**Background**

County road and building offices inspect bridges, roofs and façades from scaffolds and lifts. They want a remote-controlled hexacopter that carries a camera, flown by one trained operator from a service van. The counties buy by joint tender, 200 aircraft a year, and repair them in their own workshops.

**Goals**

- Carry a camera of up to 1 kg, with a body up to 150 mm wide, 100 mm high and 70 mm deep, on its 1/4-20 tripod thread.
- Aim the camera from 25° above the horizon to straight down, and hold it level while the aircraft leans up to 25° to either side.
- Hover for at least 6 minutes with the 1 kg camera.
- Give a full thrust of at least 1.5 times the take-off weight.
- Come down under control if one motor stops.
- Let no more than a third of the rotors' vibration in hover reach the camera.
- Let the operator change a propeller on site with one tool, and the workshop change a motor without soldering.

**Constraints**

- It rides ready to fly in the van: at most 1,200 mm across the turning propellers and 600 mm high.
- Take-off mass with the camera: at most 5 kg, the limit of the flight permit.
- It flies on one of the packs that the offices already charge: lithium polymer, 14.8 V, 5,000 mAh, 155 x 46 x 36 mm, 520 g.
- It flies in dry weather. It starts and lands on slopes of up to 15° and in grass 80 mm high, which the camera and its mount must not touch.
- Tender price: at most €3,500, without camera, transmitter and charger. That leaves about €1,700 for parts and labour.

---

**1. What the rotors must lift**

The mass budget is 2.65 kg with the pack. The parts as drawn add up to about 3.0 kg, still to be weighed, so I size on that. With the camera it is 4.0 kg, or 39 N: 6.5 N a rotor in hover. Thrust of 1.5 times the weight asks for 9.8 N a rotor. If a motor stops, the one opposite must idle too, and four rotors carry 39 N: again 9.8 N each. I aim for 12 N.

**2. The largest propeller that pays**

Six rotors on a hexagon are three propeller diameters and two gaps wide. With 35 mm gaps, 15 inch propellers need 1,213 mm and don't fit the van. 14 inch ones fit, but torque for a given thrust grows with diameter, so the same motor current would give 11.1 N, not 12. I prefer the reserve and take 13 inch (330 mm), with the motors at 365 mm radius: 1,060 mm across. Neighbours turn opposite ways, and so do opposite rotors, so idling an opposite pair leaves the torques balanced.

The motors are direct-drive outrunners, 35 mm across, at 770 rpm/V. At 20 A they give 0.0124 x 20 = 0.25 N m, which the propeller takes at about 5,750 rpm and 12 N. Hover needs 0.25 x 6.5 / 12 = 0.14 N m, against 0.18 rated. Two 4 x 9 x 4 bearings carry each shaft.

**3. Arms that stay open**

Folding arms would add six hinges with play. The van takes the aircraft open, so the arms are fixed.

Each arm is a 6061-T6 tube, 16 x 0.7 mm and 340 mm long. Carbon tube would save about 75 g over six arms but costs more; the 5 kg limit allows the mass, so price decides. At 12 N the motor rises 1.2 mm, and the stress at the outer root clamp is 12 x 275 / 123 = 27 MPa.

Four clamps of two halves hold each tube. Pegs enter a cross hole near each end, where bending is small, and set the motor's radius and stand it upright. The root clamps lie between two 194 mm centre plates, 20 mm apart.

**4. Current in the middle, motors on plugs**

The pack lies across a deck under the centre. Its two leads rise side by side, so that their fields largely cancel at the compass, to a power ring. The ring's fuses guard only its branches, and a short in the leads could set the pack alight, so the plus lead has its own fuse, 140 mm behind the frame's plug. Its holder is glued to the inside of a nose leg, and the minus lead passes close over it. Full thrust takes at most 6 x 20 A and the other branches 8 A, 128 A in all; the fuse is rated 150 A. Six controllers lie on the ring, one beside each arm. The phase wires run inside the tubes and end in keyed plugs in the upper plate's windows, so a motor comes off with its arm and no soldering.

The three control boards stand above on gel dampers. A vented ABS dome covers the ring and the boards; dry-weather use allows the openings.

**5. Aiming 1 kg with two servos**

Direct-drive gimbal motors with their own controller would aim more smoothly, but the price decides for two standard 2.4 N m servos, each with a 3 x 10 x 4 bearing opposite.

- **Roll** (±30°): the camera hangs 86 mm below the axis and needs 9.81 x 0.086 x sin 30° = 0.42 N m, with the mount about 0.6. The servo is rated 1.2. Full thrust and full speed together take about 1.6, over that rating but under the 2.4 stall torque, so only for moments.
- **Tilt** (30° up to 90° down): the axis passes near the camera's middle, and the tripod screw slides ±14.8 mm to balance it. A camera of the full size can use only about 4 mm of that before its corners come too near the mount. An error of 15 mm costs 0.15 N m.

The roll frame is two laminate plates 21 mm apart, with the 20 mm wide tilt servo between them. Its beam clears the tilt axis by 68 mm; the largest camera needs 62.

**6. Soft enough for the picture, stiff enough for the horizon**

The mount hangs from two aluminium bridges on four hollow silicone balls of 3 N/mm. With the bridges' own flex that is about 9 N/mm in all. With a light 0.5 kg camera, 0.86 kg hangs there and bounces at 16 Hz. I take 57 Hz, a low estimate of rotor speed in hover, because slower rotors are harder to isolate: 1 / ((57/16)² - 1) = 0.09 gets through.

Balls straight above the hanging sleeves, 56 mm apart, would let the mount lean nearly 4° at full roll. At 114 mm it leans about 1° (0.6 N m over 9 N/mm x 57²). If a ball tears, its bridge lands on the deck and the mount stays on.

**7. Standing in grass**

At full roll the lowest point, the tilt servo's lead, is about 85 mm above the floor, sag included. That height puts the arms at 416 mm. Four 2 mm plate legs and two 3 mm yokes, in 7075-T6, carry foam-sleeved skids 406 mm apart and 385 mm long.

**Making, at 200 a year**

- **Clamp halves:** 9,600 a year, so injection moulded in PA6-GF30, with draft and a lead-in at the saddle. The propellers are moulded in the same nylon and balanced by hand.
- **Centre, motor, deck and mount plates:** routed from 2 mm phenolic laminate; flat outlines need no tooling.
- **Legs, yokes, bridges:** laser-cut 7075-T6, anodised.
- **Motor bases, bells, adapters:** turned 7075-T6; the bell's spigot and shaft bore are cut in one chucking, so that they run true.
- **Arms:** sawn tube; one jig drills both cross holes in one plane.
- **Dome:** 0.8 mm ABS, vacuum formed with 4° draft over one cheap tool.
- **Rods, rails, small blocks:** sawn, turned or milled 6061-T6.
- **Bought:** stators, magnets, bearings, servos, dampers, connectors, main fuse, screws, receiver and servo regulator.

**Assembly and service**

1. Build each motor, screw it to its plate and clamp it on its arm.
2. Build the camera mount on its hanger plate. Join legs, yokes and rods, add deck, balls and bridges, and hang the mount from them.
3. Clamp the six arms between the centre plates. The inner root bolts have their heads below, clear of the power ring. Four outer ones hold the landing gear.
4. Fit the ring, plug in the motors, and stack the boards. Glue the main fuse's holder to its leg.
5. Strap in the pack, bolt the fuse into the plus lead, check each motor's direction, unplug the pack, and fit the dome, then the propellers.

With the pack unplugged, a propeller comes off with one M5 nut. Changing an arm means loosening the other arms' root bolts too, because the upper plate must rise before the pegs lift out.

**Check against the brief**

- **Camera:** 1 kg met, with 0.6 N m of roll against the servo's rated 1.2; size met with the body within 4 mm of centred on the tilt axis, front to back; 152 mm between the tray's corner blocks leaves 1 mm a side at 150 mm, so a body that wide fits only if its tripod thread is in the middle of its width. For others it is missed: the screw must move sideways too. A plain cross slot would serve only threads within 4 mm of the body's mid-depth, so the tray needs a second slide, which must hold the screw with no camera on and must not lift the body. How far it travels has to be worked out from the offices' cameras. 1/4-20 screw: met.
- **Aim:** met, 30° up to 90° down and ±30° of roll.
- **Hover time:** to be tested. About 80 W a motor gives 74 Wh x 0.8 / 480 W = 7.4 minutes, of which the low-pack landing may take 1.4 at most.
- **Full thrust:** 72 / 39 = 1.8 times the weight by estimate; to be tested.
- **One motor stopped:** four rotors give 48 N against 39 N. At 9.8 N each motor takes 0.20 N m, over its rated 0.18, so the aircraft must land at once. Heading can't be held: the rotors beside the stopped one turn one way, those beside the idle one the other, so correcting it tips the aircraft. So the flight board lets it turn, holds only lean and height, and takes the stick's direction by the compass instead of the nose, so that the operator can steer it down; that control is to be tested.
- **Vibration:** 0.09 in bounce. Rocking modes may reach 26 Hz, which would pass about 0.26; to be tested.
- **Propeller and motor change:** met; the propeller's nut takes one 8 mm spanner, and the motor leaves with its arm by a keyed plug.
- **Size:** met, 1,060 mm across and 537 mm high.
- **Take-off mass:** about 4.0 kg by estimate, against 5; to be weighed.
- **Pack:** size met; the deck is 160 mm long under it. The pack must also give up to 128 A, about 26C, and its plug must fit the frame's; the offices have still to be asked for both.
- **Slope:** met. Even with all the mass at the top, it tips at atan(192.5 / 537) = 19.7°.
- **Grass:** met with the lens level, about 100 mm at the 15° of roll that a slope asks. At full roll it is about 85 mm, of which the foam's squeeze can take 5. Missed with the camera pointing straight down if its lens reaches more than about 90 mm from the tilt axis, so the operator levels it before landing; in a forced landing the flight board does.
- **Dry weather:** met; nothing is sealed against rain.
- **Price:** not costed; parts and labour must be added up against the €1,700 before release. Aluminium arms, fixed arms, servos, flat plates and the formed dome serve it.

Weak spots, each still to be settled:

- The arms' first bending mode, about 37 Hz, is crossed at every start, so the controllers' idle speed must be set clear of it, 2,220 rpm.
- The main fuse doesn't guard the pack's own leads, the plugs and the first 140 mm behind them. A short there can still set the pack alight. Each pack needs a fuse in its plus lead, close to the cells; whether the offices allow that on their packs has to be asked.
- The pack has no cut-off, which would drop the aircraft; a buzzer warns instead. Unheard, it would let the aircraft fall, so the flight board then lands it by itself, which costs hover time. The operator can still steer it, clear of traffic and water. The voltage at which it lands is still to be found by test.
- The mount's lean must be trimmed in the roll servo's gain.

**Empty pack, stopped motor, wide camera**

The tray's sideways travel isn't in the model that follows. That, the pack's fuse, rating and plug, the costing, the weighing and the tests, above all those of the low-pack landing and of the descent on four rotors, hold up its release.

design.py (build123d, millimetres) builds the pieces and their assembly, and ends with product, the parts list, where each made piece names the folder of its shop programs. Its other words: bodies: what moves as one, the first standing still; joins: how the copies of a body hold; joints: a tree, each at 0 in the pose drawn; holds_by: the pair that keeps a setting, or hand, or load; flexible: thin and springy; stops: copies that meet at the end of a range; cables: drawn only; order: each copy with the way it comes from, and how far; show: about six seconds of the product at work; in_place: wound, tied or threaded where it sits; carries: the load of its use; yearly: how many are made in a year; spec: the ratings, loads, sizes and flows of such a product; drives: what moves each axis; tools: tool points with their payload; balances: it walks, flies, swims or balances. Part 1 of 3:

FILE: design.py
"""Six-rotor camera carrier: round-tube frame, vented dome, plate legs and a two-axis servo camera mount."""
from math import cos, degrees, hypot, pi, radians, sin, tan

from build123d import *


# ---------------------------------------------------------------- frame
PLATE_T, YOKE_T = 2, 3
M3_CLEAR, M2_CLEAR = 3.2, 2.2
M3_CORE, TAP_DEPTH, CORE_DEPTH = 2.5, 9.5, 12
ARM_Z, MOTOR_R = 416, 365
ARM_ANGLES = [180 - 60 * k for k in range(6)]  # rotor 1 is the nose
ARM_D, ARM_WALL, ARM_L = 16, 0.7, 340  # 12 N lifts the motor 1.2 mm; first mode 37 Hz
CLAMP_W, CLAMP_T, CLAMP_H, CLAMP_PITCH = 32, 8, 10, 24  # a clamp is two like halves; CLAMP_H runs from the tube's axis
CLAMP_SLIT, SADDLE_LEAD = 1.2, (0.4, 1.5)  # the slit stays open, so that the bolts squeeze the tube
CLAMP_DRAFT, PIN_DRAFT = 1, 0.6
PIP_X, PIP_PITCH, PIP_D, PIP_H, PIP_HOLE = -2, 8, (2.3, 1.9), 1.5, 2.5  # two pips place each half on its plate
SPIGOT_D, SPIGOT_IN, SPIGOT_PLAY = 4.8, 1, 0.2  # a spigot and a socket place the halves on each other
PEG_D, PEG_H = (3, 2.4), 1.6  # tapered pegs in the tube's two cross holes set the motor's radius and stand it upright
TIP_PITCH = 35
ARM_END = MOTOR_R + TIP_PITCH / 2 + CLAMP_T / 2
ARM_ROOT = ARM_END - ARM_L
ROOT_CLAMPS = (ARM_ROOT + CLAMP_T / 2, 86)
PEG_INSET = CLAMP_T / 2 - PIP_X
TIP_CLAMPS = (MOTOR_R - TIP_PITCH / 2, MOTOR_R + TIP_PITCH / 2)
CENTRE_R, CENTRE_HOLE = 97, 36
WINDOW_SPAN, SPOKE_W, ARM_WINDOW = (52, 84), 38, (19, 22)  # windows between the arms and over them
UPPER_Z, LOWER_Z = ARM_Z + CLAMP_H, ARM_Z - CLAMP_H - PLATE_T
DECKING_Z = UPPER_Z + PLATE_T  # top of the upper centre plate and of the motor plates
MOTOR_PLATE, CLIP_ROOM = (52, 35), 10
RELIEF_Y, LEAD_D, LEAD_PITCH = -25, 6.5, 6.8  # the battery's 8 AWG leads are tied under the lower plate
TIE_W, TIE_T = 2.5, 1

# ---------------------------------------------------------------- motor, heights from the motor plate
MOTOR_D, BASE_H = 35, 6
MOTOR_HOLES = [(9.5, 0), (-9.5, 0), (0, 12.5), (0, -12.5)]  # M3 at 19 and 25, the standard face of 35 mm motors
LEAD_ANGLE, LEAD_SLOT_W, LEAD_SLOT_Z, LEAD_SLOT_R, LEAD_Z = 55, 6.4, 2, 7.5, 3.7
BASE_WINDOW_D, BASE_WINDOW_R, BASE_WINDOW_ANGLES = 7, 12, (135, 225, 315)
STATOR_D, STATOR_BORE, STATOR_Z, STATOR_H, SLOTS, POLES = 28, 12, 9.5, 14, 12, 14
TOOTH_W, COIL_R, COIL_END = 2.4, (8.1, 12.8), 2.5
MOTOR_BEARING = (4, 5.6, 9, 4)  # 684: bore, inner ring, outside, width
BEARING_Z, TUBE_TOP, TUBE_BORE = (0, 20), 24, 7.8
TUBE_RELIEF_D, TUBE_RELIEF_Z = 11.9, 19.5  # keeps the stator's press off the upper bearing
RING_Z, RING_TOP, RING_WALL = 7, 26.5, 1
BELL_FLOOR, BELL_CONE, BELL_TOP, BOSS_D, SPIGOT_BORE = 27, (27.5, 31.5), 36, 18, 31.4
VENTS, VENT_D, VENT_PCD = 5, 6.5, 24.7
SHAFT_D, SHAFT_HEAD_D, SHAFT_ENDS = 4, 5, (-2.2, 37.5)
CLIP_GROOVE_D, CLIP_GROOVE = 3.2, (-1, -0.35)  # groove for DIN 6799 3.2, clear of the base's face
SHIM_D, SHIM_T = 5.6, 0.3  # the shim is picked in steps of 0.1 to leave under 0.1 of end play
SET_SCREW_Z, SHAFT_FLAT, FLAT_W = 33.5, 2.1, 4
ADAPTER_PCD, ADAPTER_TOP, STUD_D, STUD_TOP, PILOT_DEPTH = 12, 39.5, 5, 56.5, 1.7
COUNTERBORE = (4.1, 2.1)
STATOR_PRESS, SPIGOT_PRESS, SHAFT_PRESS = 0.05, 0.08, 0.02
BEARING_PRESS, SHAFT_PLAY = 0.01, 0.012  # only the outer rings are pressed; the shaft slides through the inner ones by hand
JOURNAL_D = SHAFT_D - SHAFT_PLAY

# ---------------------------------------------------------------- propeller, 13 x 4.7 inch
HUB_D, HUB_H, HUB_BORE, HUB_DRAFT = 13, 7, 5.1, 2
WASHER_D, WASHER_H = 13.5, 2.5
BLADE_EDGE, BLADE_CAMBER = 0.7, 0.035
BLADE = [  # radius, leading edge, trailing edge, height of the leading edge, blade angle, thickness
    (3, 4.6, -4.4, 0, 0, 4), (8, 5.8, -4.3, 1, 12, 4), (14, 8.5, -4.2, 2.2, 21, 3.8), (22, 12, -4.4, 2.8, 26, 3.4),
    (33, 15.8, -6, 2.9, 26, 3), (45, 18.5, -8.5, 2.8, 22, 2.8), (60, 21, -11.5, 2.6, 17.5, 2.6),
    (75, 22, -13.5, 2.5, 14, 2.4), (90, 22, -14.6, 2.4, 12, 2.2), (105, 21.3, -15, 2.4, 10, 2),
    (120, 19.5, -14.2, 2.4, 9, 1.8), (135, 16.7, -12.3, 2.4, 8, 1.6), (147, 13.7, -10, 2.4, 7.5, 1.4),
    (155, 11.2, -8.2, 2.4, 7, 1.3), (160, 8.6, -7, 2.3, 7, 1.2), (163, 5, -6.2, 2, 7, 1.1), (165, -1, -5.6, 1.4, 7, 1)]
# Each propeller and each finished bell is balanced by hand to 0.5 g mm, which leaves 0.2 N at full speed.
PROP_ANGLES = (99, 20, -18, 79, 30, -30)

# ---------------------------------------------------------------- dome
DOME_D, DOME_WALL, DOME_Z, DOME_RIM, DOME_DRAFT = 215, 0.8, 433.5, -1.5, 4
DOME_WALL_OVER = 0.1  # the formed skirt runs a little over its nominal wall
DOME_OPENING, DOME_VENT_D, DOME_VENT_RISE = 60, 30, 27
DOME_VENT_ANGLES = (0, 53, 127, 180, 233, 307)
POST_ANGLES, POST_D, POST_H, POST_R, POST_SCREW_H = (90, 210, 330), 12, 15.5, 101.3, 11.5
POST_TAP = (7, 8.5)

# ---------------------------------------------------------------- electronics
BOARD_T, PIN_PITCH, PIN_HOLE = 1.6, 2.54, 1
STANDOFF_H, MALE_L, STANDOFF_TAP = 15, 6, 7  # M3 ends of standoffs and dampers
DAMPER_D, DAMPER_WAIST, DAMPER_H = 10, 7, 15  # gel, 0.5 N/mm each: the 70 g stack rides at 27 Hz, under the rotors' 57 Hz
RING_INNER, RING_OUTER, RING_CLIP, RING_POST_R = 38.5, 68.5, 70.5, 43.3  # measured to the flats
RING_BOARD_Z = DECKING_Z + STANDOFF_H
SIDE_ANGLES = [a + 30 for a in ARM_ANGLES]  # controller k lies beside arm k
ESC_SIZE, ESC_R, STRIP_H = (43, 20), 58, 2.5
ESC_Z = RING_BOARD_Z + BOARD_T + STRIP_H
PHASE_PADS, PHASE_HOLE = [(4 + 7.8 * k, 7.5) for k in (-1, 0, 1)], 1.7
MOTOR_PLUG_AT, MOTOR_PLUG_SIZE, MOTOR_PLUG_PITCH = (79, -2, 436), (5.2, 13, 11), 3.5  # stands in the upper plate's window
POWER_STRIP_X, POWER_PITCH, POWER_HOLE, BUS_STRIP_X = 18.9, 12, 1.8, -19.6
SINK_AT, SINK_SIZE, SINK_FINS, SINK_WALL, SINK_ON = (4, -1.5), (25, 13, 7), 9, 1, (0, 2)
SINK_LIFT = 1.2  # leaves a line of thermal glue on the transistors
CAP_ANGLES, CAP_R, CAP_D, CAP_H, CAP_PITCH = (0, 120, 240), 69, 10, 20, 5
SUPPLY_ANGLE, SUPPLY_R, SUPPLY_ACROSS, SUPPLY_HOLE = 30, 44.5, (14, 0.5), 4.5  # plus and minus side by side, so that the leads' fields cancel
BUS_PAD_ANGLE, BUS_PAD_R = 300, 63
AUX_ANGLE, AUX_RADII, AUX_PITCH = 180, (52, 58, 64), 3.6
STACK_SIZE, STACK_PITCH, STACK_TURN = 53, 45, 45
STACK_Z = [DECKING_Z + DAMPER_H + STANDOFF_H + k * (STANDOFF_H + BOARD_T) for k in range(3)]
HEADER_INSET, HEADER_REACH, HEADER_H = 21.5, 8, 2.6
FLIGHT_HEADERS = {  # side of the board, offset along it, ways, rows
    "regulator": (180, -10, 2, 2), "roll": (180, 0, 3, 1), "tilt": (180, 10, 3, 1), "shutter": (270, -9, 3, 1),
    "receiver": (90, 8, 3, 1), "buzzer": (0, -11, 3, 1), "bus": (270, 6, 4, 1), "ribbon": (0, 6, 5, 2)}
NAVI_HEADERS = {"ribbon": FLIGHT_HEADERS["ribbon"], "satellite": (270, 0, 6, 1)}  # 6 ways on 5 V: the 4-way battery lead doesn't fit it
GPS_HEADERS = {"satellite": NAVI_HEADERS["satellite"]}
PATCH_SIZE, PATCH_H, PATCH_FEED = 25, 4, (0, 2)
RADOME_D, RADOME_H, RADOME_WALL = 50, 6.5, 1.5
RECEIVER_SIZE, RECEIVER_ANGLE, BUZZER_ANGLE, RIM_R = (12, 28, 8), 150, 30, 90.5
REGULATOR_SIZE, REGULATOR_ANGLE = (17, 35, 7), 41.5

# ---------------------------------------------------------------- landing gear
ROD_D, ROD_L, STUD_L = 7, 154, 27
STUD_THREAD_L, STUD_RELIEF, TOMMY_D, TOMMY_Z = 11, (2.3, 1.5), 2.5, 5
LEG_CENTRE, LEG_R = (-108.5, 26), 318.5  # the leg is an arc about this point in y, z
LEG_HOLE_ANGLES = (61.2, 57.7, 27.9, 4.7)  # rail, yoke bolt, upper rod, lower rod
LEG_W = (26, 24, 20)  # at the top, the upper rod and the lower rod
LEG_SLOTS = [(55.5, 43, 13), (40, 29.5, 13), (26.3, 17, 12), (16, 6.3, 11)]  # from and to as angles, width
YOKE_STRIP, YOKE_TIE = 11, 7
SKID_Y, SKID_D, SKID_WALL, SKID_L, FOAM_D, FOAM_L = 203, 12, 1, 375, 34, 385
SKID_Z, FOOT_R, FOAM_BORE = FOAM_D / 2, 12, SKID_D - 0.4
YOKE_X = ROD_L / 2 + PLATE_T
FOAM_END_L = FOAM_L / 2 - YOKE_X
BLOCK_S, BLOCK_L, BLOCK_INNER, BLOCK_OUTER = 8, 48, CLAMP_PITCH, 38  # corner block and its two hole pitches

# ---------------------------------------------------------------- battery deck and camera mount
MOUNT_X = 6
DECK_SIZE, DECK_EAR = (88, 160), (54, 78)
DECK_SCREW_PITCH, DECK_WINDOW, DECK_END_WINDOW = 70, (36, 84), (30, 22)
BATTERY_SIZE, STRAP_Y, STRAP_W, STRAP_T = (46, 155, 36), 60, 20, 1.5
DAMPER_GRID, HANGER_RIM, HANGER_WINDOW = (72, 56), 6, (32, 48)
# The mount hangs by four tapped sleeves from two bridges, which stand on soft damper balls on top of the deck.
BALL_D, BALL_H, BALL_WALL = 17, 11, 1.5  # BALL_H is the free height between deck and bridge
BALL_NECK, BALL_BORE, BALL_FLANGE = 10, 7, (13, 1.5)  # gimbal damper ball for 10 mm holes in 2 mm plates
BALL_PITCH = 114  # the balls stand outside the rails, so that the camera's weight at full roll hardly leans the mount
BRIDGE_W, BRIDGE_EYE, BRIDGE_BOSS = 6, 15, 9
HANGER_GAP = 6.3  # under the deck
DAMPER_SLEEVE_D, DAMPER_SLEEVE_L, DAMPER_SLEEVE_TAP = 5, HANGER_GAP + PLATE_T + BALL_H, 7.5
DAMPER_SWAY = 2.5  # the sleeves pass through the deck without touching it, and stop the mount's sway there
ROLL_Z, TILT_Z = 262, 176  # 68 clear between the tilt axis and the roll beam
ROLL_GAP, BEAM_TOP, BEAM_BOTTOM, ROLL_INNER, ROLL_OUTER, ROLL_FOOT, ROLL_BOSS = 21, -4, -18, 89, 105, TILT_Z - ROLL_Z - 47, 12
BEAM_SPACERS = [(-96, -14), (-50, -11), (50, -11), (96, -14)]
SPACER_D = 6
SERVO_SIZE, SERVO_OFFSET, SERVO_LUGS = (40.4, 20, 35), 10.2, (48, 10)  # standard servo, lug holes 48 x 10
SERVO_TOP, LUG_FACE, LUG_T, HORN_D, HORN_T, HORN_PCD = 7, 15, 2.5, 20, 3, 14  # depths behind the horn's face
SERVO_WINDOW = (41, 20.6)
CHEEK_RELIEF = (13, 7.5)  # the servo cheek's outer lower corner is cut back, so that the camera passes it at full roll
SERVO_SEAMS, SERVO_RIBS = (19.5, 37.5), (23, 26.5, 30, 33.5)  # cover, finned middle and end cap
SERVO_BLOCK_H, SERVO_BLOCK_BOLT = 14, 10
PIVOT_BEARING = (3, 5.2, 10, 4)  # 623
PIVOT_BORE, PIVOT_GAP, PIVOT_SPACER_D = 7, 7, 5
PIVOT_SHOULDER = 1  # each bearing goes in from outside, so that the camera's weight draws it onto this shoulder
SPACER_FOOT_D, PIVOT_FLOAT = 8, 0.5  # the spacer's foot stands just clear of the shoulder, and stops the bearing the other way
PIVOT_BLOCK_H, PIVOT_BLOCK_PITCH, PIVOT_POST_FOOT, PIVOT_POST_PITCH = 36, 26, 11, 14
POST_WINDOW_Y, POST_WINDOW_D = 16, 12  # lightens the pivot post
TRAY_Y, TRAY_DROP, TRAY_X, TRAY_W = 84, 52, (-34, 46), 136
CAMERA_SCREW_D, CAMERA_SCREW_L, CAMERA_SLOT = 6.35, 8, (36, 6.6)  # 1/4-20 tripod screw, 4.5 proud of the pad
PAD_SIZE, KEEPER = (50, 70, 1.5), (10, 6, 1)  # the keeper is a rubber washer: outside, bore, thickness
KEEPER_SQUEEZE = 0.2
CAMERA_TRAVEL = (CAMERA_SLOT[0] - CAMERA_SCREW_D) / 2
TIES = [(120, 211, 70), (120, 310, 70), (240, 222, -70), (240, 321, -70)]  # arm, radius, turn of the head


def polar(r, angle):
    return r * cos(radians(angle)), r * sin(radians(angle))


def leg_point(angle, offset=0):
    y, z = polar(LEG_R + offset, angle)
    return LEG_CENTRE[0] + y, LEG_CENTRE[1] + z


LEG_HOLES = [leg_point(a) for a in LEG_HOLE_ANGLES]
DECK_Z = LEG_HOLES[0][1] + ROD_D / 2
HANGER_Z = DECK_Z - HANGER_GAP - PLATE_T
ROLL_FACE = ROLL_GAP / 2 + PLATE_T
SERVO_BOLT = SERVO_WINDOW[0] / 2 + SERVO_BLOCK_BOLT
ROLL_LEG_Y = (ROLL_INNER + ROLL_OUTER) / 2
SIDE_BOLTS = [(-ROLL_LEG_Y, TILT_Z - ROLL_Z - SERVO_OFFSET + s * SERVO_BOLT) for s in (1, -1)] + \
             [(ROLL_LEG_Y, TILT_Z - ROLL_Z + s * PIVOT_BLOCK_PITCH / 2) for s in (1, -1)]
HORN_HOLES = [polar(HORN_PCD / 2, 45 + 90 * k) for k in range(4)]
LUG_HOLES = [(SERVO_OFFSET + s * SERVO_LUGS[0] / 2, t * SERVO_LUGS[1] / 2) for s in (1, -1) for t in (1, -1)]
ADAPTER_HOLES = [polar(ADAPTER_PCD / 2, 120 * k) for k in range(3)]
BASE_WINDOWS = [polar(BASE_WINDOW_R, a) for a in BASE_WINDOW_ANGLES]
VENT_HOLES = [polar(VENT_PCD / 2, 360 / VENTS * k) for k in range(VENTS)]
STACK_HOLES = [(s * STACK_PITCH / 2, t * STACK_PITCH / 2) for s in (1, -1) for t in (1, -1)]
DAMPER_HOLES = [(s * DAMPER_GRID[0] / 2, t * DAMPER_GRID[1] / 2) for s in (1, -1) for t in (1, -1)]
BALL_HOLES = [(s * DAMPER_GRID[0] / 2, t * BALL_PITCH / 2) for s in (1, -1) for t in (1, -1)]
DECK_HOLES = [(s * DECK_SCREW_PITCH / 2, t * LEG_HOLES[0][0]) for s in (1, -1) for t in (1, -1)]
CHEEK_BLOCK_X = ROLL_FACE + LUG_FACE - PLATE_T - BLOCK_S / 2
PIVOT_POST_X = -ROLL_FACE - PIVOT_GAP - BLOCK_S / 2
PIVOT_SEAT_DEPTH, SPACER_NOSE_L, PIVOT_SPACER_L = BLOCK_S - PIVOT_SHOULDER, PIVOT_SHOULDER + PIVOT_FLOAT, PIVOT_SHOULDER + PIVOT_GAP
LOW = (Align.CENTER, Align.CENTER, Align.MIN)
HIGH = (Align.CENTER, Align.CENTER, Align.MAX)


def turned(points, angle):
    c, s = cos(radians(angle)), sin(radians(angle))
    return [(x * c - y * s, x * s + y * c) for x, y in points]


def row(count, pitch):
    return [(k - (count - 1) / 2) * pitch for k in range(count)]


ROOT_HOLES = [p for a in ARM_ANGLES for p in turned([(r, t) for r in ROOT_CLAMPS for t in row(2, CLAMP_PITCH)], a)]
ROOT_PIPS = [p for a in ARM_ANGLES for p in turned([(r, t) for r in (ROOT_CLAMPS[0] - PIP_X, ROOT_CLAMPS[1] + PIP_X) for t in row(2, PIP_PITCH)], a)]


def outline(corners):
    """A closed outline through (x, y, corner radius)."""
    with BuildSketch() as sketch:
        Polygon(*[c[:2] for c in corners], align=None)
        for x, y, radius in corners:
            if radius:
                fillet(sketch.vertices().sort_by_distance((x, y, 0))[0], radius)
    return sketch.sketch


def both_sides(corners):
    """The corners of a right half, followed by their mirror images."""
    return corners + [(-x, y, r) for x, y, r in reversed(corners)]


def half_section(points):
    """The half section of a round piece, from (radius, height)."""
    with BuildSketch(Plane.XZ) as sketch:
        Polygon(*points, align=None)
    return sketch.sketch


def sleeve(outside, bore, length):
    with BuildPart() as part:
        with BuildSketch():
            Circle(outside / 2)
            Circle(bore / 2, mode=Mode.SUBTRACT)
        extrude(amount=length)
    return part.part


# ================================================================ frame
def make_arm():
    with BuildPart() as part:
        add(sleeve(ARM_D, ARM_D - 2 * ARM_WALL, ARM_L))
        with Locations(*[Plane.XZ.shift_origin((0, 0, z)) for z in (PEG_INSET, ARM_L - PEG_INSET)]):
            Cylinder(PEG_D[0] / 2, 2 * ARM_D, mode=Mode.SUBTRACT)
    return part.part


def saddle():
    """The tube's seat in a clamp half, with its lead-in."""
    (wider, high), r, foot = SADDLE_LEAD, ARM_D / 2, CLAMP_SLIT / 2
    with BuildSketch(Plane.YZ) as sketch:
        Circle(r)
        Polygon((r + wider, foot), (r - wider, foot + high), (wider - r, foot + high), (-r - wider, foot), align=None)
    return sketch.sketch


def make_clamp():
    """One half. Its origin is on the tube's axis."""
    foot, height = CLAMP_SLIT / 2, CLAMP_H - CLAMP_SLIT / 2
    with BuildPart() as part:
        with BuildSketch(Plane.XY.offset(foot)):
            RectangleRounded(CLAMP_T, CLAMP_W, 2)
        extrude(amount=height, taper=CLAMP_DRAFT)
        extrude(saddle(), CLAMP_T, both=True, mode=Mode.SUBTRACT)
        with Locations((0, CLAMP_PITCH / 2, foot)):
            Cylinder(SPIGOT_D / 2, CLAMP_SLIT + SPIGOT_IN, align=HIGH)
        chamfer(part.edges().sort_by(Axis.Z)[0], 0.3)
        with Locations((0, -CLAMP_PITCH / 2, foot)):
            Cylinder((SPIGOT_D + SPIGOT_PLAY) / 2, SPIGOT_IN + 0.5, align=LOW, mode=Mode.SUBTRACT)
        with Locations(*[(0, y, -foot - SPIGOT_IN) for y in row(2, CLAMP_PITCH)]):
            Cone(M3_CLEAR / 2, M3_CLEAR / 2 + CLAMP_H * tan(radians(PIN_DRAFT)), CLAMP_H + foot + SPIGOT_IN, align=LOW, mode=Mode.SUBTRACT)
        with Locations(*[(PIP_X, y, CLAMP_H) for y in row(2, PIP_PITCH)]):
            Cone(PIP_D[0] / 2, PIP_D[1] / 2, PIP_H, align=LOW)
    return part.part


def make_end_clamp():
    """The half at either end of the tube, where that isn't bent: it has a peg in its saddle."""
    with BuildPart() as part:
        add(make_clamp())
        with Locations((PIP_X, 0, ARM_D / 2)):
            Cone(PEG_D[1] / 2, PEG_D[0] / 2, PEG_H, align=HIGH)
    return part.part


def centre_disc():
    window = [(r, side * (r * sin(pi / 6) - SPOKE_W / 2) / cos(pi / 6), 5) for r, side in zip(WINDOW_SPAN + WINDOW_SPAN[::-1], (-1, -1, 1, 1))]
    between = outline(window)
    with BuildSketch() as sketch:
        Circle(CENTRE_R)
        Circle(CENTRE_HOLE / 2, mode=Mode.SUBTRACT)
        with PolarLocations(0, 6, start_angle=30):
            add(between, mode=Mode.SUBTRACT)
        with PolarLocations(sum(ROOT_CLAMPS) / 2, 6):
            RectangleRounded(*ARM_WINDOW, 5, mode=Mode.SUBTRACT)
        with Locations(*ROOT_PIPS):
            Circle(PIP_HOLE / 2, mode=Mode.SUBTRACT)
    return sketch.sketch


def make_upper_plate():
    with BuildPart() as part:
        extrude(centre_disc(), PLATE_T)
        with BuildSketch():  # ears for the dome posts
            with PolarLocations(POST_R - 5, 3, start_angle=POST_ANGLES[0]):
                SlotCenterToCenter(10, POST_D - 1)
        extrude(amount=PLATE_T)
        fillet([e for e in part.edges().filter_by(Axis.Z) if abs(hypot(e.center().X, e.center().Y) - CENTRE_R) < 0.01
                and abs(e.center().Y) > 1], 3)
        with Locations(*ROOT_HOLES, *turned(STACK_HOLES, STACK_TURN), *[polar(r, a) for r in (RING_POST_R, POST_R) for a in POST_ANGLES]):
            Hole(M3_CLEAR / 2)
    return part.part


def make_lower_plate():
    with BuildPart() as part:
        extrude(centre_disc(), PLATE_T)
        with Locations(*ROOT_HOLES):
            Hole(M3_CLEAR / 2)
        with Locations(*[(x, RELIEF_Y) for x in row(2, LEAD_PITCH + LEAD_D + TIE_T)]):
            Hole(M3_CLEAR / 2)
    return part.part


def make_motor_plate():
    with BuildPart() as part:
        with BuildSketch():
            RectangleRounded(*MOTOR_PLATE, 3)
        extrude(amount=PLATE_T)
        Hole(CLIP_ROOM / 2)
        with GridLocations(TIP_PITCH, CLAMP_PITCH, 2, 2):
            Hole(M3_CLEAR / 2)
        with Locations(*MOTOR_HOLES):
            Hole(M3_CLEAR / 2)
        with GridLocations(TIP_PITCH + 2 * PIP_X, PIP_PITCH, 2, 2):  # under the motor
            Hole(PIP_HOLE / 2)
    return part.part


# ================================================================ motor
def make_motor_base():
    r, seat, tube, shoulder = MOTOR_D / 2, (MOTOR_BEARING[2] - BEARING_PRESS) / 2, (STATOR_BORE + STATOR_PRESS) / 2, STATOR_BORE / 2 + 1
    lower, upper, relief = BEARING_Z[0] + MOTOR_BEARING[3], BEARING_Z[1], TUBE_RELIEF_D / 2
    with BuildPart() as part:
        revolve(half_section([(seat + 0.3, 0), (r - 1, 0), (r, 1), (r, BASE_H), (shoulder, BASE_H), (shoulder, STATOR_Z), (tube, STATOR_Z),
                              (tube, TUBE_RELIEF_Z - 0.5), (relief, TUBE_RELIEF_Z), (relief, TUBE_TOP - 0.3), (relief - 0.3, TUBE_TOP),
                              (seat + 0.3, TUBE_TOP), (seat, TUBE_TOP - 0.3), (seat, upper), (TUBE_BORE / 2, upper), (TUBE_BORE / 2, lower),
                              (seat, lower), (seat, 0.3)]), Axis.Z)
        with Locations(*MOTOR_HOLES):
            Hole(3 / 2)
        with Locations(*BASE_WINDOWS):
            Hole(BASE_WINDOW_D / 2)
        with BuildSketch(Plane.XY.offset(LEAD_SLOT_Z)):  # way out for the three leads
            with PolarLocations(r, 1, start_angle=LEAD_ANGLE):
                SlotOverall(2 * (r - LEAD_SLOT_R), LEAD_SLOT_W)
        extrude(amount=BASE_H - LEAD_SLOT_Z, mode=Mode.SUBTRACT)
    return part.part


def make_stator():
    with BuildPart() as part:
        with BuildSketch(Plane.XY.offset(STATOR_Z)):
            Circle(STATOR_D / 2)
            Circle(STATOR_D / 2 - 1, mode=Mode.SUBTRACT)
            with PolarLocations(STATOR_D / 2 - 0.5, SLOTS, start_angle=180 / SLOTS):
                Rectangle(2, 1.4, mode=Mode.SUBTRACT)
            with PolarLocations(sum(COIL_R) / 2, SLOTS):
                Rectangle(6, TOOTH_W)
            Circle(COIL_R[0] - 0.1)
            Circle(STATOR_BORE / 2, mode=Mode.SUBTRACT)
        extrude(amount=STATOR_H)
    return part.part


def make_winding():
    """Twelve coils, their connecting ring and the tail on which the three leads end."""
    (r0, r1), z0, z1 = COIL_R, STATOR_Z - COIL_END, STATOR_Z + STATOR_H + COIL_END
    with BuildPart() as part:
        revolve(half_section([(r0, z0), (r1 - 1.2, z0), (r1, z0 + 1.2), (r1, z1 - 1.2), (r1 - 1.2, z1), (r0 + 1.2, z1), (r0, z1 - 1.2)]), Axis.Z)
        with BuildSketch(Plane.XY.offset(z0 + 1.5)):
            with PolarLocations((r0 + r1) / 2, SLOTS, start_angle=180 / SLOTS):
                Rectangle(6, 0.7)
        extrude(amount=z1 - z0, mode=Mode.SUBTRACT)
        with BuildSketch(Plane.XY.offset(STATOR_Z)):
            with PolarLocations((r0 + r1) / 2, SLOTS):
                Rectangle(6, TOOTH_W)
        extrude(amount=STATOR_H, mode=Mode.SUBTRACT)
        with BuildSketch(Plane.XY.offset(LEAD_SLOT_Z + 0.3)):
            with PolarLocations((r0 + r1) / 2, 1, start_angle=LEAD_ANGLE):
                Rectangle(1.6, 4.6)
        extrude(amount=z0 - LEAD_SLOT_Z)
    return part.part


def make_flux_ring():
    r, bore = MOTOR_D / 2, MOTOR_D / 2 - RING_WALL
    with BuildPart() as part:
        revolve(half_section([(bore, RING_Z), (r - 0.3, RING_Z), (r, RING_Z + 0.3), (r, RING_TOP), (bore + 0.3, RING_TOP), (bore, RING_TOP - 0.3)]), Axis.Z)
    return part.part


def make_magnets():
    """Fourteen arc magnets on their spacing comb, with an air gap of 0.3."""
    outer, inner = MOTOR_D / 2 - RING_WALL - 0.03, STATOR_D / 2 + 0.3
    with BuildPart() as part:
        with BuildSketch(Plane.XY.offset(STATOR_Z - 1)):
            Circle(outer)
            Circle(inner, mode=Mode.SUBTRACT)
        extrude(amount=STATOR_H + 1)
        with BuildSketch(Plane.XY.offset(STATOR_Z)):
            with PolarLocations((outer + inner) / 2, POLES):
                Rectangle(3, 1.6)
        extrude(amount=STATOR_H, mode=Mode.SUBTRACT)
    return part.part


def make_bell():
    r, spigot, boss, bore = MOTOR_D / 2, MOTOR_D / 2 - RING_WALL + SPIGOT_PRESS / 2, BOSS_D / 2, SHAFT_HEAD_D / 2
    with BuildPart() as part:
        revolve(half_section([(bore, BELL_FLOOR), (SPIGOT_BORE / 2, BELL_FLOOR), (SPIGOT_BORE / 2, TUBE_TOP), (spigot - 0.3, TUBE_TOP),
                              (spigot, TUBE_TOP + 0.3), (spigot, RING_TOP), (r, RING_TOP), (r, BELL_CONE[0]), (boss, BELL_CONE[1]),
                              (boss, BELL_TOP - 0.3), (boss - 0.3, BELL_TOP), (bore, BELL_TOP)]), Axis.Z)
        with Locations(*[(x, y, BELL_FLOOR) for x, y in VENT_HOLES]):
            Cylinder(VENT_D / 2, BELL_TOP - BELL_FLOOR, align=LOW, mode=Mode.SUBTRACT)
        with Locations(*ADAPTER_HOLES):
            Hole(2 / 2, depth=BELL_TOP + 1)
        with BuildSketch(Plane.YZ):  # set screw
            with Locations((0, SET_SCREW_Z)):
                Circle(3 / 2)
        extrude(amount=-BOSS_D, mode=Mode.SUBTRACT)
    return part.part


def make_shaft():
    (z0, z1), r, head, groove = SHAFT_ENDS, JOURNAL_D / 2, (SHAFT_HEAD_D + SHAFT_PRESS) / 2, CLIP_GROOVE_D / 2
    with BuildPart() as part:
        revolve(half_section([(0, z0), (r - 0.3, z0), (r, z0 + 0.3), (r, CLIP_GROOVE[0]), (groove, CLIP_GROOVE[0]), (groove, CLIP_GROOVE[1]),
                              (r, CLIP_GROOVE[1]), (r, TUBE_TOP), (head, TUBE_TOP), (head, z1 - 0.3), (head - 0.3, z1), (0, z1)]), Axis.Z)
        with Locations((-SHAFT_FLAT - 1, 0, SET_SCREW_Z)):
            Box(2, SHAFT_HEAD_D, FLAT_W, mode=Mode.SUBTRACT)
    return part.part


def make_prop_adapter():
    r, stud, pilot = BOSS_D / 2, STUD_D / 2, SHAFT_HEAD_D / 2 + 0.025
    with BuildPart() as part:
        revolve(half_section([(0, BELL_TOP + PILOT_DEPTH), (pilot, BELL_TOP + PILOT_DEPTH), (pilot, BELL_TOP), (r, BELL_TOP), (r, ADAPTER_TOP - 0.3),
                              (r - 0.3, ADAPTER_TOP), (stud, ADAPTER_TOP), (stud, STUD_TOP - 0.5), (stud - 0.5, STUD_TOP), (0, STUD_TOP)]), Axis.Z)
        with Locations(*[(x, y, ADAPTER_TOP) for x, y in ADAPTER_HOLES]):
            CounterBoreHole(M2_CLEAR / 2, COUNTERBORE[0] / 2, COUNTERBORE[1], depth=ADAPTER_TOP - BELL_TOP)
    return part.part


def make_prop_washer():
    r, bore = WASHER_D / 2, HUB_BORE / 2
    with BuildPart() as part:
        revolve(half_section([(bore, 0), (r, 0), (r, 1), (r - 2, WASHER_H), (bore, WASHER_H)]), Axis.Z)
    return part.part


# ================================================================ propellers
def camber_point(station, s, lift=0):
    """The point at s of the chord (0 trailing, 1 leading edge) on the blade's mean line, raised by lift."""
    x, lead, trail, height, angle, _ = station
    chord = lead - trail
    arch = 4 * BLADE_CAMBER * chord * s * (1 - s) * min(x / 30, 1)
    return Vector(x, trail + s * chord, height - (1 - s) * chord * tan(radians(angle)) + arch + lift)


def blade_section(station):
    shape = {0: 0, 0.15: 0.36, 0.35: 0.74, 0.55: 0.97, 0.7: 1, 0.85: 0.8, 0.95: 0.42, 1: 0}
    back, face = [[camber_point(station, s, side * (BLADE_EDGE + (station[5] - BLADE_EDGE) * f) / 2) for s, f in shape.items()] for side in (1, -1)]
    return Face(Wire([Edge.make_spline(back, parameters=list(shape)), Edge.make_line(back[-1], face[-1]),
                      Edge.make_spline(face, parameters=list(shape)), Edge.make_line(face[0], back[0])]))


def make_propeller_ccw():
    r, waist = HUB_D / 2, HUB_H / 2 * tan(radians(HUB_DRAFT))
    with BuildPart() as blade:
        loft([blade_section(station) for station in BLADE])
    with BuildPart() as part:
        revolve(half_section([(0, -HUB_H / 2), (r - waist, -HUB_H / 2), (r, 0), (r - waist, HUB_H / 2), (0, HUB_H / 2)]), Axis.Z)
        with PolarLocations(0, 2):
            add(blade.part)
        Hole(HUB_BORE / 2, depth=HUB_H)
    return part.part


def make_propeller_cw():
    with BuildPart() as part:
        add(make_propeller_ccw())
        mirror(about=Plane.XZ, mode=Mode.REPLACE)
    return part.part


# ================================================================ dome
def skirt_radius(radius, z):
    """The radius at z of the drafted skirt, which is tangent to the sphere."""
    return radius / cos(radians(DOME_DRAFT)) - z * tan(radians(DOME_DRAFT))


def dome_section(radius, rim):
    with BuildSketch(Plane.XZ) as sketch:
        with BuildLine():
            Polyline((0, radius), (0, rim), (skirt_radius(radius, rim), rim), polar(radius, DOME_DRAFT))
            ThreePointArc(polar(radius, DOME_DRAFT), polar(radius, 45), (0, radius))
        make_face()
    return sketch.sketch


def outward(angle, rise):
    return Vector(*polar(cos(radians(rise)), angle), sin(radians(rise)))


def dome_screw_seat(angle):
    """Where a post's screw axis meets the outside of the dome, in the dome's coordinates."""
    z = DECKING_Z + POST_SCREW_H - DOME_Z
    start = Vector(*polar(POST_R, angle), z)
    return start + outward(angle, DOME_DRAFT) * (skirt_radius(DOME_D / 2, z) - POST_R) * cos(radians(DOME_DRAFT))


def make_dome():
    with BuildPart() as part:
        revolve(dome_section(DOME_D / 2, DOME_RIM), Axis.Z)
        revolve(dome_section(DOME_D / 2 - DOME_WALL, DOME_RIM - 1), Axis.Z, mode=Mode.SUBTRACT)
        Cylinder(DOME_OPENING / 2, DOME_D, align=LOW, mode=Mode.SUBTRACT)
        with Locations(*[Plane(origin=way * DOME_D / 2, z_dir=way) for way in (outward(a, DOME_VENT_RISE) for a in DOME_VENT_ANGLES)]):
            Cylinder(DOME_VENT_D / 2, 10, mode=Mode.SUBTRACT)
        with Locations(*[Plane(origin=dome_screw_seat(a), z_dir=outward(a, DOME_DRAFT)) for a in POST_ANGLES]):
            Cylinder(3.4 / 2, 6, mode=Mode.SUBTRACT)
    return part.part


def make_dome_post():
    """Tapered like the dome's skirt, which lies against it."""
    top = POST_D / 2 - POST_H * tan(radians(DOME_DRAFT))
    with BuildPart() as part:
        revolve(half_section([(3 / 2, 0), (POST_D / 2, 0), (top, POST_H), (0, POST_H), (0, POST_TAP[1]), (M3_CORE / 2, POST_TAP[1]),
                              (M3_CORE / 2, POST_TAP[0]), (3 / 2, POST_TAP[0])]), Axis.Z)
        with Locations(Plane(origin=(0, 0, POST_SCREW_H), z_dir=outward(0, DOME_DRAFT))):
            Cylinder(3 / 2, 2 * POST_D, mode=Mode.SUBTRACT)
    return part.part


# ================================================================ boards
def header_pins(side, offset, ways, rows):
    return turned([(HEADER_INSET - r * PIN_PITCH, offset + t) for t in row(ways, PIN_PITCH) for r in range(rows)], side)


def on_ring(points, side):
    """Points of a controller, in the power ring's coordinates."""
    return turned([(x, y + ESC_R) for x, y in points], side - 90)


POWER_PINS = [(POWER_STRIP_X, y) for y in row(2, POWER_PITCH)]  # plus, minus
BUS_PINS = [(BUS_STRIP_X, y) for y in row(3, PIN_PITCH)]  # clock, data, address of the slot
CAP_PINS = [turned([(CAP_R, t) for t in row(2, CAP_PITCH)], a) for a in CAP_ANGLES]
SUPPLY_PADS = turned([(SUPPLY_R, t) for t in SUPPLY_ACROSS], SUPPLY_ANGLE)
BUS_PADS = turned([(BUS_PAD_R, t) for t in row(4, PIN_PITCH)], BUS_PAD_ANGLE)
AUX_PADS = [turned([(r, t) for t in row(2, AUX_PITCH)], AUX_ANGLE) for r in AUX_RADII]
RING_HOLES = [polar(RING_POST_R, a) for a in POST_ANGLES]


def make_power_ring():
    corner = RING_OUTER / cos(pi / 6)
    half = (corner - RING_CLIP) / tan(pi / 6)
    rim = [(*p, 6) for a in CAP_ANGLES for p in turned([(corner, 0)], a) + turned([(RING_CLIP, -half), (RING_CLIP, half)], a + 60)]
    with BuildPart() as part:
        extrude(outline(rim), BOARD_T)
        extrude(outline([(*polar(RING_INNER / cos(pi / 6), 60 * k), 3) for k in range(6)]), BOARD_T, mode=Mode.SUBTRACT)
        with Locations(*RING_HOLES):
            Hole(M3_CLEAR / 2)
        with Locations(*SUPPLY_PADS):
            Hole(SUPPLY_HOLE / 2)
        with Locations(*[p for side in SIDE_ANGLES for p in on_ring(POWER_PINS, side)]):
            Hole(POWER_HOLE / 2)
        with Locations(*[p for side in SIDE_ANGLES for p in on_ring(BUS_PINS, side)], *BUS_PADS, *[p for pair in CAP_PINS + AUX_PADS for p in pair]):
            Hole(PIN_HOLE / 2)
    return part.part


def make_motor_controller():
    with BuildPart() as part:
        with BuildSketch():
            RectangleRounded(*ESC_SIZE, 1)
        extrude(amount=BOARD_T)
        for pads, hole in ((PHASE_PADS, PHASE_HOLE), (POWER_PINS, POWER_HOLE), (BUS_PINS, PIN_HOLE)):
            with Locations(*pads):
                Hole(hole / 2)
    return part.part


def stack_board(headers, more=()):
    with BuildPart() as part:
        with BuildSketch():
            RectangleRounded(STACK_SIZE, STACK_SIZE, 3)
        extrude(amount=BOARD_T)
        with Locations(*STACK_HOLES):
            Hole(M3_CLEAR / 2)
        with Locations(*[p for header in headers.values() for p in header_pins(*header)], *more):
            Hole(PIN_HOLE / 2)
    return part.part


def make_flight_board():
    return stack_board(FLIGHT_HEADERS)


def make_navigation_board():
    return stack_board(NAVI_HEADERS)


def make_satellite_board():
    return stack_board(GPS_HEADERS, [PATCH_FEED])


def sink_profile():
    """The heat sink's section: a floor that lies on the transistors, two feet and the fins."""
    (length, _, height), floor = SINK_SIZE, SINK_LIFT + SINK_WALL + 0.2
    fins = [p for x in row(SINK_FINS, (length - SINK_WALL) / (SINK_FINS - 1))[::-1]
            for p in ((x + SINK_WALL / 2, floor), (x + SINK_WALL / 2, height), (x - SINK_WALL / 2, height), (x - SINK_WALL / 2, floor))]
    inner = length / 2 - SINK_WALL
    return [(-length / 2, 0), (-inner, 0), (-inner, SINK_LIFT), (inner, SINK_LIFT), (inner, 0), (length / 2, 0)] + fins[1:-1]


def make_heat_sink():
    with BuildPart() as part:
        with BuildSketch():
            Polygon(*sink_profile(), align=None)
        extrude(amount=SINK_SIZE[1] / 2, both=True)
    return part.part


def make_antenna_cap():
    with BuildPart() as part:
        Cylinder(RADOME_D / 2, RADOME_H, align=LOW)
        chamfer(part.edges().sort_by(Axis.Z)[-1], 0.8)
        Cylinder(RADOME_D / 2 - RADOME_WALL, RADOME_H - RADOME_WALL, align=LOW, mode=Mode.SUBTRACT)
    return part.part


# ================================================================ landing gear
def make_leg():
    rail, _, middle, low = LEG_HOLE_ANGLES
    outer, inner = [[leg_point(a, side * w / 2) for a, w in zip((rail, middle, low), LEG_W)] for side in (1, -1)]
    with BuildPart() as part:
        with BuildSketch():
            with BuildLine():
                ThreePointArc(*outer)
                Line(outer[-1], (SKID_Y + FOOT_R, SKID_Z))
                ThreePointArc((SKID_Y + FOOT_R, SKID_Z), (SKID_Y, SKID_Z - FOOT_R), (SKID_Y - FOOT_R, SKID_Z))
                Line((SKID_Y - FOOT_R, SKID_Z), inner[-1])
                ThreePointArc(*inner)
                ThreePointArc(inner[0], leg_point(rail + degrees(LEG_W[0] / 2 / LEG_R)), outer[0])
            make_face()
            for start, end, width in LEG_SLOTS:
                cap = degrees(width / 2 / LEG_R)
                SlotArc(Edge.make_three_point_arc(*[leg_point(a) for a in (start - cap, (start + end) / 2, end + cap)]), width, mode=Mode.SUBTRACT)
        extrude(amount=PLATE_T, dir=(0, 0, 1))
        fillet(part.edges().filter_by(Axis.Z).sort_by_distance((*inner[-1], 0))[0], 40)
        with Locations(*LEG_HOLES):
            Hole(M3_CLEAR / 2)
        with Locations((SKID_Y, SKID_Z)):
            Hole((SKID_D + 0.2) / 2)
    return part.part


def make_yoke():
    """An A-frame that ties a pair of legs to the lower centre plate."""
    (rail_y, rail_z), (bolt_y, bolt_z) = LEG_HOLES[:2]
    top, foot, low = BLOCK_L / 2, bolt_y + 8, bolt_z - 7
    lean = lambda z: top + (rail_y + 14 - top) * (LOWER_Z - z) / (LOWER_Z - rail_z) - YOKE_STRIP  # the window's edge
    with BuildPart() as part:
        extrude(outline(both_sides([(rail_y - 4, rail_z - 6, 8), (bolt_y - 2, low, 6), (foot + 3, low + 5, 5), (rail_y + 14, rail_z + 2, 20), (top, LOWER_Z, 2)])), YOKE_T)
        sill, head = rail_z - 6 + YOKE_TIE, LOWER_Z - BLOCK_S - 3
        extrude(outline(both_sides([(rail_y - 9, sill, 5), (lean(sill + 12), sill + 12, 5), (lean(head), head, 5)])), YOKE_T, mode=Mode.SUBTRACT)
        with Locations(*[(s * y, z) for y, z in LEG_HOLES[:2] + [(BLOCK_OUTER / 2, LOWER_Z - BLOCK_S / 2)] for s in (1, -1)]):
            Hole(M3_CLEAR / 2)
    return part.part


def make_cross_rod():
    r, half = ROD_D / 2, ROD_L / 2
    end = [(r, half - 0.3), (r - 0.3, half), (3 / 2, half), (3 / 2, half - TAP_DEPTH), (M3_CORE / 2, half - TAP_DEPTH),
           (M3_CORE / 2, half - CORE_DEPTH), (0, half - CORE_DEPTH)]
    with BuildPart() as part:
        revolve(half_section(end + [(x, -z) for x, z in reversed(end)]), Axis.Z)
    return part.part


def make_rail():
    """A cross rod with two tapped holes for the battery deck."""
    with BuildPart() as part:
        add(make_cross_rod())
        with Locations(*[Plane.XZ.shift_origin((0, 0, MOUNT_X + z)) for z in row(2, DECK_SCREW_PITCH)]):
            Cylinder(3 / 2, 2 * ROD_D, mode=Mode.SUBTRACT)
    return part.part


def make_accessory_stud():
    """Takes the place of one rod screw, and is tightened with a pin through its cross hole."""
    r, neck = ROD_D / 2, STUD_RELIEF[0] / 2
    with BuildPart() as part:
        revolve(half_section([(0, -STUD_THREAD_L), (1.1, -STUD_THREAD_L), (3 / 2, 0.4 - STUD_THREAD_L), (3 / 2, -STUD_RELIEF[1]), (neck, -STUD_RELIEF[1]),
                              (neck, 0), (r, 0), (r, STUD_L - 0.5), (r - 0.5, STUD_L), (0, STUD_L)]), Axis.Z)
        with Locations(Plane.YZ.shift_origin((0, 0, TOMMY_Z))):
            Cylinder(TOMMY_D / 2, 2 * ROD_D, mode=Mode.SUBTRACT)
    return part.part


def make_skid_tube():
    return sleeve(SKID_D, SKID_D - 2 * SKID_WALL, SKID_L)


def make_middle_foam():  # the sleeve is cut through at each leg
    return sleeve(FOAM_D, FOAM_BORE, ROD_L)


def make_end_foam():
    return sleeve(FOAM_D, FOAM_BORE, FOAM_END_L)

def make_corner_block():
    """Joins two plates at a right angle."""
    with BuildPart() as part:
        Box(BLOCK_S, BLOCK_L, BLOCK_S)
        with GridLocations(0, BLOCK_INNER, 1, 2):
            Hole(3 / 2)
        with Locations(Plane.YZ):
            with GridLocations(BLOCK_OUTER, 0, 2, 1):
                Hole(3 / 2)
    return part.part


# ================================================================ battery deck and camera mount
def make_battery_deck():
    (w, length), (ear_x, ear_y) = DECK_SIZE, DECK_EAR
    corner = [(w / 2, ear_y - 18, 10), (ear_x + 12, ear_y - 4, 10), (ear_x + 6, ear_y + 13, 10), (ear_x - 10, ear_y + 11, 8), (ear_x - 15, length / 2, 5)]
    with BuildPart() as part:
        extrude(outline(both_sides([(x, -y, r) for x, y, r in reversed(corner)] + corner)), PLATE_T)
        with BuildSketch():
            with GridLocations(BATTERY_SIZE[0] + STRAP_T, 2 * STRAP_Y, 2, 2):  # strap slots
                SlotCenterToCenter(STRAP_W, 3, rotation=90)
            with GridLocations(2 * ear_x, 2 * ear_y, 2, 2):
                SlotOverall(9, 6, rotation=90)
            RectangleRounded(*DECK_WINDOW, 10)
            with GridLocations(0, 2 * STRAP_Y, 1, 2):
                RectangleRounded(*DECK_END_WINDOW, 6)
        extrude(amount=PLATE_T, mode=Mode.SUBTRACT)
        with Locations(*DECK_HOLES):
            Hole(M3_CLEAR / 2)
        with Locations(*DAMPER_HOLES):
            Hole(DAMPER_SLEEVE_D / 2 + DAMPER_SWAY)
        with Locations(*BALL_HOLES):
            Hole(BALL_NECK / 2)
    return part.part


def make_damper_bridge():
    """Stands on two damper balls and carries two of the mount's sleeves. If a ball tears, it lands on the deck, and the mount stays on."""
    with BuildPart() as part:
        with BuildSketch() as sketch:
            Rectangle(BRIDGE_W, BALL_PITCH)
            with GridLocations(0, BALL_PITCH, 1, 2):
                Circle(BRIDGE_EYE / 2)
            with GridLocations(0, DAMPER_GRID[1], 1, 2):
                Circle(BRIDGE_BOSS / 2)
            fillet([v for v in sketch.vertices() if abs(abs(v.X) - BRIDGE_W / 2) < 0.01], 5)
        extrude(amount=PLATE_T)
        with GridLocations(0, BALL_PITCH, 1, 2):
            Hole(BALL_NECK / 2)
        with GridLocations(0, DAMPER_GRID[1], 1, 2):
            Hole(M3_CLEAR / 2)
    return part.part


def make_damper_sleeve():
    """Tapped M3 from both ends; hangs the hanger plate from a bridge."""
    with BuildPart() as part:
        add(sleeve(DAMPER_SLEEVE_D, M3_CORE, DAMPER_SLEEVE_L))
        with Locations(Rot(180, 0, 0), Pos(0, 0, DAMPER_SLEEVE_L)):
            Hole(3 / 2, depth=DAMPER_SLEEVE_TAP)
    return part.part


def make_hanger_plate():
    with BuildPart() as part:
        with BuildSketch():
            RectangleRounded(*[pitch + 2 * HANGER_RIM for pitch in DAMPER_GRID], HANGER_RIM)
            RectangleRounded(*HANGER_WINDOW, 6, mode=Mode.SUBTRACT)
        extrude(amount=PLATE_T)
        with Locations(*DAMPER_HOLES, *[(CHEEK_BLOCK_X, y) for y in row(2, BLOCK_INNER)], *[(PIVOT_POST_X, y) for y in row(2, PIVOT_POST_PITCH)]):
            Hole(M3_CLEAR / 2)
    return part.part


def make_servo_cheek():
    """Carries the roll servo; its origin is the roll axis."""
    top, low, far, near = HANGER_Z - ROLL_Z, -14, SERVO_OFFSET + 30, SERVO_OFFSET - 36
    relief = [(far - CHEEK_RELIEF[0], low, 5), (far, low + CHEEK_RELIEF[1], 5)]
    with BuildPart() as part:
        extrude(outline([(near, low, 5), *relief, (far, 12, 8), (-near, top, 3), (near, top, 3)]), PLATE_T)
        with BuildSketch():
            with Locations((SERVO_OFFSET, 0)):
                RectangleRounded(*SERVO_WINDOW, 1.5)
        extrude(amount=PLATE_T, mode=Mode.SUBTRACT)
        with Locations(*LUG_HOLES, *[(x, top - BLOCK_S / 2) for x in row(2, BLOCK_OUTER)]):
            Hole(M3_CLEAR / 2)
    return part.part


def make_roll_plate():
    """Front or back of the roll frame; its origin is the roll axis."""
    half = [(ROLL_INNER, BEAM_BOTTOM, 12), (ROLL_INNER, ROLL_FOOT, 6), (ROLL_OUTER, ROLL_FOOT, 6), (ROLL_OUTER, BEAM_TOP, 10),
            (2 * ROLL_BOSS, BEAM_TOP, 8), (0.8 * ROLL_BOSS, ROLL_BOSS, 8)]
    with BuildPart() as part:
        extrude(outline(both_sides(half)), PLATE_T)
        with Locations((0, 0), *BEAM_SPACERS, *SIDE_BOLTS):
            Hole(M3_CLEAR / 2)
        with Locations(*HORN_HOLES):
            Hole(M2_CLEAR / 2)
    return part.part


def make_beam_spacer():
    return sleeve(SPACER_D, M3_CLEAR, ROLL_GAP)


def make_pivot_spacer():
    """Its nose reaches through the shoulder to the bearing's inner ring, and its foot stands on the plate."""
    bore, nose, foot = M3_CLEAR / 2, PIVOT_SPACER_D / 2, SPACER_FOOT_D / 2
    with BuildPart() as part:
        revolve(half_section([(bore, 0), (nose, 0), (nose, SPACER_NOSE_L), (foot, SPACER_NOSE_L), (foot, PIVOT_SPACER_L), (bore, PIVOT_SPACER_L)]), Axis.Z)
    return part.part


SERVO_BLOCK_LUG = (SERVO_LUGS[0] - SERVO_WINDOW[0]) / 2


def make_servo_block():
    """Stands between the roll plates and takes one lug of the tilt servo."""
    with BuildPart() as part:
        Box(ROLL_GAP, SERVO_BLOCK_H, BLOCK_S, align=(Align.CENTER, Align.MIN, Align.CENTER))
        with Locations(*[(x, SERVO_BLOCK_LUG) for x in row(2, SERVO_LUGS[1])]):
            Hole(3 / 2)
        with Locations(Plane.YZ):
            with Locations((SERVO_BLOCK_BOLT, 0)):
                Hole(M3_CLEAR / 2)
    return part.part


def make_pivot_block():
    """Stands between the roll plates and holds the tilt bearing."""
    with BuildPart() as part:
        Box(ROLL_GAP, PIVOT_BLOCK_H, BLOCK_S, align=HIGH)
        CounterBoreHole(PIVOT_BORE / 2, (PIVOT_BEARING[2] - BEARING_PRESS) / 2, PIVOT_SEAT_DEPTH)
        with Locations(Plane.YZ):
            with Locations(*[(y, -BLOCK_S / 2) for y in row(2, PIVOT_BLOCK_PITCH)]):
                Hole(M3_CLEAR / 2)
    return part.part


PIVOT_POST_TOP = HANGER_Z - ROLL_Z


def make_pivot_post():
    """Hangs from the hanger plate and holds the roll bearing."""
    with BuildPart() as part:
        with Locations((0, -PIVOT_POST_FOOT)):
            Box(ROLL_GAP, PIVOT_POST_TOP + PIVOT_POST_FOOT, BLOCK_S, align=(Align.CENTER, Align.MIN, Align.MAX))
        CounterBoreHole(PIVOT_BORE / 2, (PIVOT_BEARING[2] - BEARING_PRESS) / 2, PIVOT_SEAT_DEPTH)
        with Locations((0, POST_WINDOW_Y)):
            Hole(POST_WINDOW_D / 2)
        with Locations(*[Plane(origin=(x, PIVOT_POST_TOP, -BLOCK_S / 2), z_dir=(0, 1, 0)) for x in row(2, PIVOT_POST_PITCH)]):
            CounterBoreHole(M3_CORE / 2, 3 / 2, TAP_DEPTH, depth=CORE_DEPTH)
    return part.part


def make_tray_floor():
    (front, back), wide, neck = TRAY_X, TRAY_W / 2, BLOCK_L / 2
    half = [(back, wide - 24, 4), (neck + 3, wide - 22, 4), (neck + 3, wide - 10, 4), (back, wide - 9, 2), (back, wide, 5), (neck, wide, 3),
            (neck, TRAY_Y, 1), (-neck, TRAY_Y, 1), (-neck, wide, 5), (front, wide - 6, 6)]
    with BuildPart() as part:
        extrude(outline([(x, -y, r) for x, y, r in reversed(half)] + half), PLATE_T)
        with BuildSketch():
            SlotOverall(*CAMERA_SLOT)
        extrude(amount=PLATE_T, mode=Mode.SUBTRACT)
        with GridLocations(BLOCK_INNER, 2 * TRAY_Y - BLOCK_S, 2, 2):
            Hole(M3_CLEAR / 2)
    return part.part


def make_tray_cheek():
    """Its origin is the tilt axis."""
    with BuildPart() as part:
        extrude(outline(both_sides([(BLOCK_L / 2, -TRAY_DROP, 2), (BLOCK_L / 2, -TRAY_DROP + 14, 10), (11, 13, 11)])), PLATE_T)
        with Locations((0, 0), *[(x, PLATE_T + BLOCK_S / 2 - TRAY_DROP) for x in row(2, BLOCK_OUTER)]):
            Hole(M3_CLEAR / 2)
        with Locations(*HORN_HOLES):
            Hole(M2_CLEAR / 2)
    return part.part


def make_camera_pad():
    with BuildPart() as part:
        with BuildSketch():
            RectangleRounded(*PAD_SIZE[:2], 5)
            SlotCenterToCenter(2 * CAMERA_TRAVEL, KEEPER[0] + 1, mode=Mode.SUBTRACT)
        extrude(amount=PAD_SIZE[2])
    return part.part


# ================================================================ bought parts
def screw(d, length, head, socket):
    """A hexagon socket screw; head lists (radius, height) round its head."""
    top = head[-1][1]
    with BuildPart() as part:
        revolve(half_section([(0, -length), (0.38 * d, -length), (d / 2, 0.12 * d - length), (d / 2, 0), *head, (0, top)]), Axis.Z)
        with BuildSketch(Plane.XY.offset(top)):
            RegularPolygon(socket / 2, 6, major_radius=False)
        extrude(amount=-0.55 * d if top <= 0 else -0.6 * top, mode=Mode.SUBTRACT)
    return part.part


def make_button_screw(length):
    return screw(3, length, [(2.85, 0), (2.85, 0.25), (2.3, 1), (1.3, 1.65)], 2)


def make_cap_screw():
    return screw(2, 5, [(1.9, 0), (1.9, 1.8), (1.75, 2)], 1.5)


def make_set_screw():
    with BuildPart() as part:
        Cylinder(3 / 2, 6, align=HIGH)
        chamfer(part.edges().sort_by(Axis.Z)[0], 0.35)
        with BuildSketch():
            RegularPolygon(1.5 / 2, 6, major_radius=False)
        extrude(amount=-2, mode=Mode.SUBTRACT)
    return part.part


def make_locknut(d, flats, hexagon, height):
    with BuildPart() as part:
        with BuildSketch():
            RegularPolygon(flats / 2, 6, major_radius=False)
        extrude(amount=hexagon)
        with Locations((0, 0, hexagon)):
            Cone(0.47 * flats, 0.4 * flats, height - hexagon, align=LOW)
        Hole(d / 2)
    return part.part


def make_nylon_nut():
    with BuildPart() as part:
        with BuildSketch():
            RegularPolygon(5.5 / 2, 6, major_radius=False)
        extrude(amount=2.4)
        Hole(3 / 2)
    return part.part


def ball_row(bearing, play=0):
    bore, _, outside, width = bearing
    with BuildPart() as part:
        with Locations((0, 0, width / 2)):
            Torus((bore + outside) / 4, (outside - bore) / 6 + play)
    return part.part


def make_inner_ring(bearing):
    with BuildPart() as part:
        add(sleeve(bearing[1], bearing[0], bearing[3]))
        add(ball_row(bearing, 0.02), mode=Mode.SUBTRACT)
    return part.part


def make_outer_ring(bearing):
    """With the balls and shields, which lie below the ring's faces."""
    bore, inner, outside, width = bearing
    r, lip, shield = outside / 2, (0.7 * outside + 0.3 * bore) / 2, inner / 2 + 0.02
    with BuildPart() as part:
        revolve(half_section([(lip, 0), (r, 0), (r, width), (lip, width), (lip, width - 0.3), (shield, width - 0.3), (shield, 0.3), (lip, 0.3)]), Axis.Z)
        add(ball_row(bearing))
    return part.part


def make_shim():
    return sleeve(SHIM_D, SHAFT_D + 0.05, SHIM_T)


def make_e_clip():
    with BuildPart() as part:
        with BuildSketch():
            Circle(7 / 2)
            Circle(CLIP_GROOVE_D / 2, mode=Mode.SUBTRACT)
            with Locations((3, 0)):
                Rectangle(6, 2.7, mode=Mode.SUBTRACT)
        extrude(amount=0.6)
    return part.part


def make_standoff():
    with BuildPart() as part:
        with BuildSketch():
            RegularPolygon(5.5 / 2, 6, major_radius=False)
        extrude(amount=STANDOFF_H)
        Cylinder(3 / 2, MALE_L, align=HIGH)
        with Locations((0, 0, STANDOFF_H)):
            Hole(3 / 2, depth=STANDOFF_TAP)
    return part.part
